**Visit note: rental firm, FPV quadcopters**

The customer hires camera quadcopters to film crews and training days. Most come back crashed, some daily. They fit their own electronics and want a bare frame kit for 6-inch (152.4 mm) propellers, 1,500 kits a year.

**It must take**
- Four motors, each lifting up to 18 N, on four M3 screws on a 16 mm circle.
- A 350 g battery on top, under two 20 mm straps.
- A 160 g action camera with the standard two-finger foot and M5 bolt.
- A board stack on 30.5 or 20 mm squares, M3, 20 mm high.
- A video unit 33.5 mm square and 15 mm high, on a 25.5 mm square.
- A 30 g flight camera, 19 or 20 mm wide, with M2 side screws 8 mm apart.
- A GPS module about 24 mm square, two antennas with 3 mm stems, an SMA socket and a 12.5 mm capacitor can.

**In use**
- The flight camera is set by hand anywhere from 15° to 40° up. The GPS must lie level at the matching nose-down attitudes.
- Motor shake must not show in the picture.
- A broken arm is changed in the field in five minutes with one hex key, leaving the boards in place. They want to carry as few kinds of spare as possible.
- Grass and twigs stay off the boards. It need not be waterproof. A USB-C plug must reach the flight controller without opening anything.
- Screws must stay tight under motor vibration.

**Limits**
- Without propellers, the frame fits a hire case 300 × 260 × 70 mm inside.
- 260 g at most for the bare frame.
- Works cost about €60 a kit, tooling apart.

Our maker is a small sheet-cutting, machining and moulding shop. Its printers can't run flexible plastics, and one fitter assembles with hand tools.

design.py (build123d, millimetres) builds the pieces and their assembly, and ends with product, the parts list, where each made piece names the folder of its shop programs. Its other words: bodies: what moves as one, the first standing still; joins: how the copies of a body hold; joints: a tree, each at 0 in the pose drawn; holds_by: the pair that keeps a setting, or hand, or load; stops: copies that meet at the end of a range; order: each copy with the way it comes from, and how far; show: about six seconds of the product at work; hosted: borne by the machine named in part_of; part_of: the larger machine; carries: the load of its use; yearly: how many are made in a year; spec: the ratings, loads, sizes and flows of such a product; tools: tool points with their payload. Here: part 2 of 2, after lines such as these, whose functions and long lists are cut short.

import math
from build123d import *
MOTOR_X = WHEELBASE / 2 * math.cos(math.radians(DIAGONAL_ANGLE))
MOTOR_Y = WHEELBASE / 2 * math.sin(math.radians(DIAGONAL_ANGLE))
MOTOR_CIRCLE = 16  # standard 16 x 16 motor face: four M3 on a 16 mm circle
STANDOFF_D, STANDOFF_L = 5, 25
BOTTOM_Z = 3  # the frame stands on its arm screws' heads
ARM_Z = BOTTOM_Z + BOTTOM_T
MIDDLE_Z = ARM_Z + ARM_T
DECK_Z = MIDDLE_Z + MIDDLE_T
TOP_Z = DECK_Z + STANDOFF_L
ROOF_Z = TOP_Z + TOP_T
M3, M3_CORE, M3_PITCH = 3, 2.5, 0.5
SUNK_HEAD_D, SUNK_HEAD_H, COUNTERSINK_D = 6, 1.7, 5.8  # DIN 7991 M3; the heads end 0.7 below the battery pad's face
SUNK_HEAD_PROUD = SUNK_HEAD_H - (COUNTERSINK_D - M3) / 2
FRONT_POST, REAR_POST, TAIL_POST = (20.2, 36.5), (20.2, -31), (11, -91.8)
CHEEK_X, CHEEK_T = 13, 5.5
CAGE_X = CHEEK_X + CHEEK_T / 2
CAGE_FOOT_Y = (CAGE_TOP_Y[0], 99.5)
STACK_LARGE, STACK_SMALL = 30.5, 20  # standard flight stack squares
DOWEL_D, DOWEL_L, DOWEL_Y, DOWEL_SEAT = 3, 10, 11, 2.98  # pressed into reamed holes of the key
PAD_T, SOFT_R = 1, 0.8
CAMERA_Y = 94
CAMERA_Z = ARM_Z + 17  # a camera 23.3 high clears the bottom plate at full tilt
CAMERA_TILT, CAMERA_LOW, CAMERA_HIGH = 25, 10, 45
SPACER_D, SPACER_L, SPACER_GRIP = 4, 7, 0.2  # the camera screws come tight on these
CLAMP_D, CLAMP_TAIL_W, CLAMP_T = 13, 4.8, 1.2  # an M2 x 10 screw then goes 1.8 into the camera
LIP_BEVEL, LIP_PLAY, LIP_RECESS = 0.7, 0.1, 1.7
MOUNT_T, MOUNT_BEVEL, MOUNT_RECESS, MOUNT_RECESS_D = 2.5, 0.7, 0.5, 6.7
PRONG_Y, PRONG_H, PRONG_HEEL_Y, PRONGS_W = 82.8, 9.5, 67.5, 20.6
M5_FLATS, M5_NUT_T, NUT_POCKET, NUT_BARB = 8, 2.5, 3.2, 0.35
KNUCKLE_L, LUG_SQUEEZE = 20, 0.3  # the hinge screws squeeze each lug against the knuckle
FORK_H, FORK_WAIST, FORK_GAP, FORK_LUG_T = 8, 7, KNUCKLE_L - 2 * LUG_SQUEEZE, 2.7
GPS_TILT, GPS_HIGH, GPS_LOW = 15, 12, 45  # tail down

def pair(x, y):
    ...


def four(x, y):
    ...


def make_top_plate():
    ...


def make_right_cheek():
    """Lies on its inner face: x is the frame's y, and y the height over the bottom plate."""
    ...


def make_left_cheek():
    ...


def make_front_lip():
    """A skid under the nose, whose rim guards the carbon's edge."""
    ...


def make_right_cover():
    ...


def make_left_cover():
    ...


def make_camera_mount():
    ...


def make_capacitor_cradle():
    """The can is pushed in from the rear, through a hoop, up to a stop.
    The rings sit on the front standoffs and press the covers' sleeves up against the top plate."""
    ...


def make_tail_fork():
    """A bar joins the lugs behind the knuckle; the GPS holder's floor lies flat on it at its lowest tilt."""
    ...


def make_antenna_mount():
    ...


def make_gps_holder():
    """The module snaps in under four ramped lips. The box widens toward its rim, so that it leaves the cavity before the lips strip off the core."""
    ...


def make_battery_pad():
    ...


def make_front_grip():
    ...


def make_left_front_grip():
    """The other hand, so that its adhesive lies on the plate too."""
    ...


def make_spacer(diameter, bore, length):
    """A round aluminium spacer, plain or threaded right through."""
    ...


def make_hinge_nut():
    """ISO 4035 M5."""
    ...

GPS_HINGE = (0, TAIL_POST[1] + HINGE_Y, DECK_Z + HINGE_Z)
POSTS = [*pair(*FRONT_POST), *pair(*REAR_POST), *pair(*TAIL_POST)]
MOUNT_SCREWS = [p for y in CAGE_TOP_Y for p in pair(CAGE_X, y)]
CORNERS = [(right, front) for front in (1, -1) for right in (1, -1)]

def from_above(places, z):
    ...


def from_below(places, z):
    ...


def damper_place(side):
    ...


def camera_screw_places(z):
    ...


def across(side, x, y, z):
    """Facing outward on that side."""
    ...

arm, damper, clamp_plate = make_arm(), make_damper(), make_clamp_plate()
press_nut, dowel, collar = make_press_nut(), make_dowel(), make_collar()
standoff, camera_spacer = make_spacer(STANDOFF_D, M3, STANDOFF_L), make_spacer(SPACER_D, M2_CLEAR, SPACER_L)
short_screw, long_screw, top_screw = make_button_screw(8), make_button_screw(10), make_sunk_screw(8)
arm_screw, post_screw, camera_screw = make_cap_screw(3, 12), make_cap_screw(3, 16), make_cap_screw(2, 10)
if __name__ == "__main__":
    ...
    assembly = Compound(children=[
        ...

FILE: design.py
        across(1, CHEEK_X, 0, ARM_Z) * make_right_cheek(),  # Right cheek-1
        across(-1, CHEEK_X, 0, ARM_Z) * make_left_cheek(),  # Left cheek-1
        *[damper_place(side) * damper for side in (1, -1)],  # Damper
        *[place * camera_spacer for place in camera_screw_places(0)],  # Camera spacer
        *[damper_place(side) * Pos(0, 0, SPACER_L) * clamp_plate for side in (1, -1)],  # Clamp plate
        *[place * camera_screw for place in camera_screw_places(SPACER_L + CLAMP_T)],  # Camera screw
        Location((0, 0, 0)) * make_front_lip(),  # Front lip-1
        *[place * short_screw for place in from_below(pair(CAGE_X, CAGE_FOOT_Y[0]), BOTTOM_Z)],  # Short screw
        *[place * long_screw for place in from_below(pair(CAGE_X, CAGE_FOOT_Y[1]), LIP_RECESS)],  # Long screw
        Location((0, 0, DECK_Z)) * make_capacitor_cradle(),  # Capacitor cradle-1
        Location((0, TAIL_POST[1], DECK_Z)) * make_tail_fork(),  # Tail fork-1
        Location(GPS_HINGE, (GPS_TILT, 0, 0)) * make_gps_holder(),  # GPS holder-1
        across(1, -KNUCKLE_L / 2, *GPS_HINGE[1:]) * make_spacer(STANDOFF_D, M3, KNUCKLE_L),  # Hinge tube-1
        *[across(side, FORK_GAP / 2 + FORK_LUG_T, *GPS_HINGE[1:]) * short_screw for side in (1, -1)],  # Short screw
        Location((0, TAIL_POST[1], DECK_Z + FORK_H)) * make_antenna_mount(),  # Antenna mount-1
        Location((0, 0, DECK_Z)) * make_right_cover(),  # Right cover-1
        Location((0, 0, DECK_Z)) * make_left_cover(),  # Left cover-1
        Location((0, 0, TOP_Z)) * make_top_plate(),  # Top plate-1
        *[place * top_screw for place in from_above(POSTS, ROOF_Z + SUNK_HEAD_PROUD)],  # Top screw
        Location((0, 0, ROOF_Z)) * make_camera_mount(),  # Camera mount-1
        across(1, PRONGS_W / 2 - NUT_POCKET, PRONG_Y, ROOF_Z + MOUNT_T + PRONG_H) * make_hinge_nut(),  # Hinge nut-1
        *[place * collar for place in from_above(MOUNT_SCREWS, ROOF_Z)],  # Collar
        *[place * long_screw for place in from_above(MOUNT_SCREWS, ROOF_Z + MOUNT_T)],  # Long screw
        Location((0, 0, ROOF_Z)) * make_battery_pad(),  # Battery pad-1
        Location((0, 0, ROOF_Z)) * make_front_grip(),  # Front grip-1
        Location((0, 0, ROOF_Z)) * make_left_front_grip(),  # Left front grip-1
    ])


def copies(name, first, last):
    return [f"{name}-{k}" for k in range(first, last + 1)]


def made(name, material, finish, **more):
    return {name: {"folder": name.lower().replace(" ", "_"), "material": material, "finish": finish, **more}}


def m3_thread(male, start, end):
    return [{"male": male, "d": M3, "pitch": M3_PITCH, "from": [0, 0, start], "to": [0, 0, end]}]


def knurled_standoff(length, grams):
    return {"bought": f"aluminium round standoff M3 x {length}, threaded, outside {STANDOFF_D}, knurled", "material": "aluminium", "finish": CAGE_LOOK,
            "grams": grams, "threads": m3_thread(False, 0, length)}


UP, DOWN, RIGHT, LEFT = [0, 0, 1], [0, 0, -1], [1, 0, 0], [-1, 0, 0]
CARBON_SHEET = "T700 carbon-epoxy, 3K twill faces, 0/90 plies, 0 along X"  # the sheet to order: 60 % fibre, E 50 GPa, 600 MPa in bending; an arm's X is its length
CARBON = "carbon fibre laminate"
CARBON_LOOK, CAGE_LOOK, TPU_LOOK, COVER_LOOK, GRIP_LOOK = "#3c3c3f plastic", "#77777b aluminium", "#18181a plastic", "translucent #d0703c plastic", "#7b7b7d plastic"
BATTERY_KG, ACTION_CAMERA_KG = 0.35, 0.16
MOTOR_THRUST = 18  # newtons, a 6-inch propeller on six cells
PATCH = "with dry nylon thread-lock patch"  # DIN 267-28; no liquid threadlocker goes on the frame, since it cracks the polycarbonate covers
PADS = ["Battery pad-1", "Front grip-1", "Left front grip-1"]

# The kit is sold without motors, boards, cables or battery: it has their seats, and no drives or supply.
product = {
    "name": "Vapor-X6 6-inch FPV quadcopter frame kit",
    "yearly": 1500,
    "part_of": "FPV quadcopter, with its owner's motors, boards and camera",
    "pieces": {
        **made("Arm", CARBON, CARBON_LOOK),
        **made("Root key", CARBON, CARBON_LOOK),
        **made("Bottom plate", CARBON, CARBON_LOOK),
        **made("Middle plate", CARBON, CARBON_LOOK),
        **made("Top plate", CARBON, CARBON_LOOK),
        **made("Right cheek", "aluminium 7075-T6", CAGE_LOOK),
        **made("Left cheek", "aluminium 7075-T6", CAGE_LOOK),
        **made("Front lip", "aluminium 7075-T6", CAGE_LOOK),
        **made("Clamp plate", "aluminium 5052-H32", CAGE_LOOK),
        **made("Right cover", "PC", COVER_LOOK),
        **made("Left cover", "PC", COVER_LOOK),
        **made("Camera mount", "TPU", TPU_LOOK),
        **made("Capacitor cradle", "TPU", TPU_LOOK),
        **made("Tail fork", "TPU", TPU_LOOK),
        **made("Antenna mount", "TPU", TPU_LOOK),
        **made("GPS holder", "TPU", TPU_LOOK),
        **made("Damper", "silicone", "#929295 plastic"),
        **made("Battery pad", "silicone", "#1c1c1e plastic"),
        **made("Front grip", "silicone", GRIP_LOOK),
        **made("Left front grip", "silicone", GRIP_LOOK),
        "Standoff": knurled_standoff(STANDOFF_L, 1),  # the knurl is not drawn
        "Hinge tube": knurled_standoff(KNUCKLE_L, 0.8),
        "Camera spacer": {"bought": f"aluminium round spacer M2 x {SPACER_L}, plain, outside {SPACER_D}", "material": "aluminium", "finish": "plain aluminium", "grams": 0.16},
        "Collar": {"bought": f"headed compression limiter M3 x {MOUNT_T}, aluminium, black anodised", "material": "aluminium", "finish": "#1c1c1e aluminium", "grams": 0.09},
        "Dowel": {"bought": f"ISO2338 {DOWEL_D}x{DOWEL_L}"},
        "Press nut": {"bought": "broaching nut M3 for laminates, knurled shank (KF2-M3)", "material": "steel", "finish": "zinc steel", "grams": 0.3,
                      "threads": m3_thread(False, 1.5, -1.5)},
        "Top screw": {"bought": f"countersunk socket screw DIN 7991 M3 x 8 {PATCH}", "material": "steel", "finish": "zinc steel", "grams": 0.5,
                      "threads": m3_thread(True, -SUNK_HEAD_H, -8)},
        "Arm screw": {"bought": f"ISO4762 M3x12 {PATCH}", "finish": "zinc steel"},
        "Post screw": {"bought": f"ISO4762 M3x16 {PATCH}", "finish": "zinc steel"},
        "Short screw": {"bought": f"ISO7380 M3x8 {PATCH}", "finish": "zinc steel"},
        "Long screw": {"bought": f"ISO7380 M3x10 {PATCH}", "finish": "zinc steel"},
        "Camera screw": {"bought": "ISO4762 M2x10", "finish": "zinc steel", "hosted": True},  # their tips go into the owner's camera
        "Hinge nut": {"bought": "ISO4035 M5"},
    },
    "bodies": {
        "frame": ["Bottom plate-1"],
        **{f"{side} damper": [f"Damper-{k}", f"Clamp plate-{k}", *copies("Camera spacer", 2 * k - 1, 2 * k), *copies("Camera screw", 2 * k - 1, 2 * k)]
           for k, side in ((1, "right"), (2, "left"))},
        "gps holder": ["GPS holder-1", "Hinge tube-1", *copies("Short screw", 5, 6)],
    },
    "joins": [
        *([nut, "Middle plate-1", "press"] for nut in copies("Press nut", 1, 8)),
        *([dowel, "Root key-1", "press"] for dowel in copies("Dowel", 1, 2)),
        *([f"Camera spacer-{k}", f"Damper-{(k + 1) // 2}", "press"] for k in range(1, 5)),
        *([f"Clamp plate-{k}", f"Damper-{k}", "press"] for k in (1, 2)),
        ["Hinge tube-1", "GPS holder-1", "press"],
        *(["Tail fork-1", standoff, "press"] for standoff in copies("Standoff", 5, 6)),
        ["Hinge nut-1", "Camera mount-1", "snap"],
        *([pad, "Top plate-1", "glue"] for pad in PADS),  # primed backs with pressure-sensitive tape
    ],
    "joints": [  # the two camera tilts are one axis, since the owner's camera ties the dampers together
        *({"name": f"camera tilt {side}", "type": "hinge", "on": "frame", "moves": f"{side} damper", "at": [way * CAGE_X, CAMERA_Y, CAMERA_Z], "axis": RIGHT,
           "range": [CAMERA_LOW - CAMERA_TILT, CAMERA_HIGH - CAMERA_TILT], "holds_by": [f"Damper-{k}", f"{side.title()} cheek-1"]}
          for k, side, way in ((1, "right", 1), (2, "left", -1))),
        {"name": "gps tilt", "type": "hinge", "on": "frame", "moves": "gps holder", "at": GPS_HINGE, "axis": RIGHT,
         "range": [GPS_HIGH - GPS_TILT, GPS_LOW - GPS_TILT], "holds_by": ["GPS holder-1", "Tail fork-1"]},
    ],
    "stops": [
        *({"joint": f"camera tilt {side}", "at": end - CAMERA_TILT, "between": [f"Camera spacer-{2 * k}", f"{side.title()} cheek-1"]}
          for k, side in ((1, "right"), (2, "left")) for end in (CAMERA_LOW, CAMERA_HIGH)),
        *({"joint": "gps tilt", "at": end - GPS_TILT, "between": ["GPS holder-1", stop]} for end, stop in ((GPS_HIGH, "Antenna mount-1"), (GPS_LOW, "Tail fork-1"))),
    ],
    "order": [
        {"put": ["Bottom plate-1"]},
        {"group": "key", "steps": [{"put": ["Root key-1"]}, {"put": copies("Dowel", 1, 2), "from": UP, "travel": 12}]},
        {"put": ["@key"], "from": UP, "travel": 10},
        {"group": "deck", "steps": [{"put": ["Middle plate-1"]}, {"put": copies("Press nut", 1, 8), "from": UP, "travel": 5}]},
        {"put": ["@deck"], "from": UP, "travel": 10},
        # Each arm slides between the plates up to the key. It, and each standoff and cheek, is screwed before it is let go.
        *(step for k, corner in enumerate(CORNERS, 1) for step in (
            {"put": [f"Arm-{k}"], "from": [*corner, 0], "travel": 50}, {"put": [f"Arm screw-{k}"], "from": DOWN, "travel": 15})),
        *(step for k, screw in enumerate(copies("Post screw", 1, 4) + copies("Short screw", 1, 2), 1) for step in (
            {"put": [f"Standoff-{k}"], "from": UP, "travel": 10}, {"put": [screw], "from": DOWN, "travel": 20})),
        *(step for k, side, inward, outward in ((1, "Right", LEFT, RIGHT), (2, "Left", RIGHT, LEFT)) for step in (
            {"group": f"{side} guard", "steps": [{"put": [f"{side} cheek-1"]}, {"put": [f"Damper-{k}"], "from": inward, "travel": 10},
                                                 {"put": copies("Camera spacer", 2 * k - 1, 2 * k), "from": outward, "travel": 12},
                                                 {"put": [f"Clamp plate-{k}"], "from": outward, "travel": 5},
                                                 {"put": copies("Camera screw", 2 * k - 1, 2 * k), "from": outward, "travel": 15}]},
            {"put": [f"@{side} guard"], "from": UP, "travel": 40},
            {"put": [f"Short screw-{k + 2}"], "from": DOWN, "travel": 12})),
        {"put": ["Front lip-1"], "from": DOWN, "travel": 10},
        {"put": copies("Long screw", 1, 2), "from": DOWN, "travel": 15},
        {"put": ["Capacitor cradle-1"], "from": UP, "travel": 30},
        {"put": ["Tail fork-1"], "from": UP, "travel": 30},
        {"group": "gps", "steps": [{"put": ["GPS holder-1"]}, {"put": ["Hinge tube-1"], "from": RIGHT, "travel": 25}]},
        {"put": ["@gps"], "from": UP, "travel": 30},
        {"put": ["Short screw-5"], "from": RIGHT, "travel": 12},
        {"put": ["Short screw-6"], "from": LEFT, "travel": 12},
        {"put": ["Antenna mount-1"], "from": UP, "travel": 25},
        {"put": ["Right cover-1", "Left cover-1"], "from": UP, "travel": 30},
        {"put": ["Top plate-1"], "from": UP, "travel": 15},
        {"put": copies("Top screw", 1, 6), "from": UP, "travel": 12},
        {"group": "mount", "steps": [{"put": ["Camera mount-1"]}, {"put": ["Hinge nut-1"], "from": RIGHT, "travel": 15},
                                     {"put": copies("Collar", 1, 4), "from": UP, "travel": 20}]},
        {"put": ["@mount"], "from": UP, "travel": 15},
        {"put": copies("Long screw", 3, 6), "from": UP, "travel": 25},
        {"put": PADS, "from": UP, "travel": 10},
    ],
    "show": [
        {"move": {"camera tilt right": CAMERA_LOW - CAMERA_TILT, "camera tilt left": CAMERA_LOW - CAMERA_TILT, "gps tilt": GPS_HIGH - GPS_TILT}, "seconds": 1.5},
        {"move": {"camera tilt right": CAMERA_HIGH - CAMERA_TILT, "camera tilt left": CAMERA_HIGH - CAMERA_TILT, "gps tilt": GPS_LOW - GPS_TILT}, "seconds": 3},
        {"move": {"camera tilt right": 0, "camera tilt left": 0, "gps tilt": 0}, "seconds": 1.5},
    ],
    "tools": [{"on": "Top plate-1", "at": [0, REAR_POST[1], ROOF_Z + PAD_T], "payload_kg": BATTERY_KG},
              {"on": "Camera mount-1", "at": [0, PRONG_Y, ROOF_Z + MOUNT_T + PRONG_H], "payload_kg": ACTION_CAMERA_KG}],
    "carries": [{"on": ["Battery pad-1"], "newtons": 9.81 * BATTERY_KG}, {"on": ["Camera mount-1"], "newtons": 9.81 * ACTION_CAMERA_KG}],
    "spec": {"grams": 243, "size": [262, 239, None],
             "mates": [["Arm-1", f"PCD {MOTOR_CIRCLE}"], ["Bottom plate-1", f"holes {STACK_LARGE}"], ["Middle plate-1", f"holes {STACK_SMALL}"]],
             "loads": [{"on": f"Arm-{k}", "newtons": MOTOR_THRUST, "way": UP, "at": [x, y, MIDDLE_Z]} for k, (x, y) in enumerate(four(MOTOR_X, MOTOR_Y), 1)]},
}
